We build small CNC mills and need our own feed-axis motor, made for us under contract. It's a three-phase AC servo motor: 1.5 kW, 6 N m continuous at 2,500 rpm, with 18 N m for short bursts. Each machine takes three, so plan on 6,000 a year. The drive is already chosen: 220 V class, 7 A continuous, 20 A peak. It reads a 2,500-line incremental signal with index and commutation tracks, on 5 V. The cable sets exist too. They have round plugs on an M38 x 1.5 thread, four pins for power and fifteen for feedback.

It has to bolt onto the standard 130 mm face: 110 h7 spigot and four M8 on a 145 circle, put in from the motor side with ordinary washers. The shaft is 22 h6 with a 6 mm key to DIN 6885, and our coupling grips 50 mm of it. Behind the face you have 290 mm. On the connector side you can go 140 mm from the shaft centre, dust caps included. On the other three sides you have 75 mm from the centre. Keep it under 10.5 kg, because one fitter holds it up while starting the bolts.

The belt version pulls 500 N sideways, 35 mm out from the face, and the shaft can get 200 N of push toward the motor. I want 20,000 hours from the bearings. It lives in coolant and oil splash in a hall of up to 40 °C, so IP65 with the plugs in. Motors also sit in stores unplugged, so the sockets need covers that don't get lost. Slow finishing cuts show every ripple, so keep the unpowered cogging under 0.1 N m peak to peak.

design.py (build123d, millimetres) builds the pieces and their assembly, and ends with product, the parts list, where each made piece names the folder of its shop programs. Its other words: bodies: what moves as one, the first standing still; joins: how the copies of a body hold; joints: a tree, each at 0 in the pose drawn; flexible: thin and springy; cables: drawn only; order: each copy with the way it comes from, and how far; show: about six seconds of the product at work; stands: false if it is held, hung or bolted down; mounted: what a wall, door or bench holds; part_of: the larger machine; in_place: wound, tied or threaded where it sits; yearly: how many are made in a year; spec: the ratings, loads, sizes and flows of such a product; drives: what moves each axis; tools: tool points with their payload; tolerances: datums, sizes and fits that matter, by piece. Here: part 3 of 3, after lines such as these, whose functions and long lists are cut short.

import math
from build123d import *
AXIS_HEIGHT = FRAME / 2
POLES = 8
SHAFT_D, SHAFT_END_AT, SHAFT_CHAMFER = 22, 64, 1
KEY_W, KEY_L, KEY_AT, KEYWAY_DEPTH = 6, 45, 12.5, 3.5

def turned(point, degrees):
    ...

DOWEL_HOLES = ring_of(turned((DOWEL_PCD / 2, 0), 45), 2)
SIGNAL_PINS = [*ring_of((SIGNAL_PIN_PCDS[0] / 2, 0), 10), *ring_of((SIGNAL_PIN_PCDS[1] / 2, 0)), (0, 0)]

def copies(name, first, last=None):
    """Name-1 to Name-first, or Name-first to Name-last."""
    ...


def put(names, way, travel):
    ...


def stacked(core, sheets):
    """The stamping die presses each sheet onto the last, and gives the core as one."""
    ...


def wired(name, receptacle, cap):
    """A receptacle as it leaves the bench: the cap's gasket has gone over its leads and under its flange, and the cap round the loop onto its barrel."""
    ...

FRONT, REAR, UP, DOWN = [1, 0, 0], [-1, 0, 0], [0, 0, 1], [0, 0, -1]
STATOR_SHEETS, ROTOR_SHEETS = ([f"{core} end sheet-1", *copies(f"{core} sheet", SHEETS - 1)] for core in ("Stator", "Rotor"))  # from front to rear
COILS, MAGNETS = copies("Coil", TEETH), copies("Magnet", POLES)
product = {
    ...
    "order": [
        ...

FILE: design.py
        {"group": "rotor", "steps": [
            {"put": ["Shaft-1"]},
            put("Balance ring-1", REAR, 175),
            stacked("rotor core", ROTOR_SHEETS),
            put("@rotor core", REAR, 175),
            put("Balance ring-2", REAR, 110),
            *[put(magnet, [0, *turned((1, 0), 360 * k / POLES)], 15) for k, magnet in enumerate(MAGNETS)],
            {"put": ["Rotor band-1"], "in_place": "wound"},
            put(["Rear bearing inner-1", "Rear bearing outer-1"], REAR, 45),
            {"group": "flange", "steps": [
                {"put": ["Front flange-1"]},
                put("O-ring-1", REAR, 10),
                put(copies("Retainer dowel", len(DOWEL_HOLES)), REAR, 10),
                put(["Front bearing inner-1", "Front bearing outer-1"], REAR, 20),
                put("Bearing retainer-1", REAR, 10),
                put(copies("Bonded seal", 4), FRONT, 15),
                put(copies("Retainer screw", 4), FRONT, 35)]},
            put("@flange", FRONT, 100),  # pressed on by a tube that bears on the inner ring, through the seal's seat
            put("Circlip-1", FRONT, 80)]},
        put("@rotor", FRONT, 210),
        put(copies("Lock washer M5", 4), FRONT, 15),
        put(copies("Case screw", 4), FRONT, 30),
        {"group": "shield", "steps": [{"put": ["Rear shield-1"]}, put("O-ring-2", FRONT, 10), put("Shim-1", FRONT, 20), put("Wave washer-1", FRONT, 20)]},
        put("@shield", REAR, 45),
        put(copies("Lock washer M5", 5, 8), REAR, 15),
        put(copies("Case screw", 5, 8), REAR, 30),
        put("Lip seal-1", FRONT, 75),
        put("Key-1", UP, 10),
        {"group": "encoder", "steps": [
            {"put": ["Encoder body-1", "Encoder hub-1", "Encoder board-1"]}, put("Encoder spring-1", FRONT, 10),
            put(copies("Lock washer M3", 2), FRONT, 10), put(copies("Spring screw", 2), FRONT, 15)]},
        put("@encoder", REAR, 25),
        put("Lock washer M4-5", REAR, 20),
        put("Centre screw-1", REAR, 30),
        put(copies("Washer", 2), REAR, 40),
        put(copies("Lock washer M3", 3, 4), REAR, 40),
        put(copies("Spring screw", 3, 4), REAR, 45),
        put("Cover gasket-1", REAR, 45),
        {"group": "cover", "steps": [
            {"put": ["Encoder cover-1"]},
            wired("signal", ["Encoder receptacle-1", "Signal insert-1", *copies("Signal pin", len(SIGNAL_PINS))], "Dust cap-2"),
            put("@signal", UP, 15),  # its harness and plug go in ahead of it
            put(copies("Washer", 7, 10), UP, 30),
            put(copies("Lock washer M3", 9, 12), UP, 30),
            put(copies("Receptacle screw", 5, 8), UP, 40)]},
        put("Encoder plug-1", REAR, 10),
        put("@cover", REAR, 45),
        put(copies("Lock washer M4", 4), REAR, 55),
        put(copies("Cover screw", 4), REAR, 75),
        put(["Rating label-1", "Round sticker-1"], UP, 10),
    ],
    "show": [{"move": {"shaft": 90}, "seconds": 0.7}, {"move": {"shaft": -180}, "seconds": 1.1}, {"move": {"shaft": 1440}, "seconds": 3, "steady": True}, {"move": {"shaft": 1080}, "seconds": 1.2}],
    "stands": False,
    "mounted": ["Front flange-1"],
    "part_of": "CNC machine",
    "spec": {
        "grams": 8400,
        "size": [324, 130, 188],
        "volts": 220,
        "watts": 1500,
        "ip": 65,  # with both plugs mated
        "mates": [["Front flange-1", "PCD 145"]],
        "loads": [{"on": "Shaft-1", "newtons": 500, "way": DOWN, "at": [KEY_AT + KEY_L / 2, 0, AXIS_HEIGHT]},
                  {"on": "Shaft-1", "newtons": 200, "way": REAR, "at": [SHAFT_END_AT, 0, AXIS_HEIGHT]},
                  {"joint": "shaft", "newton_metres": 18}],
    },
}
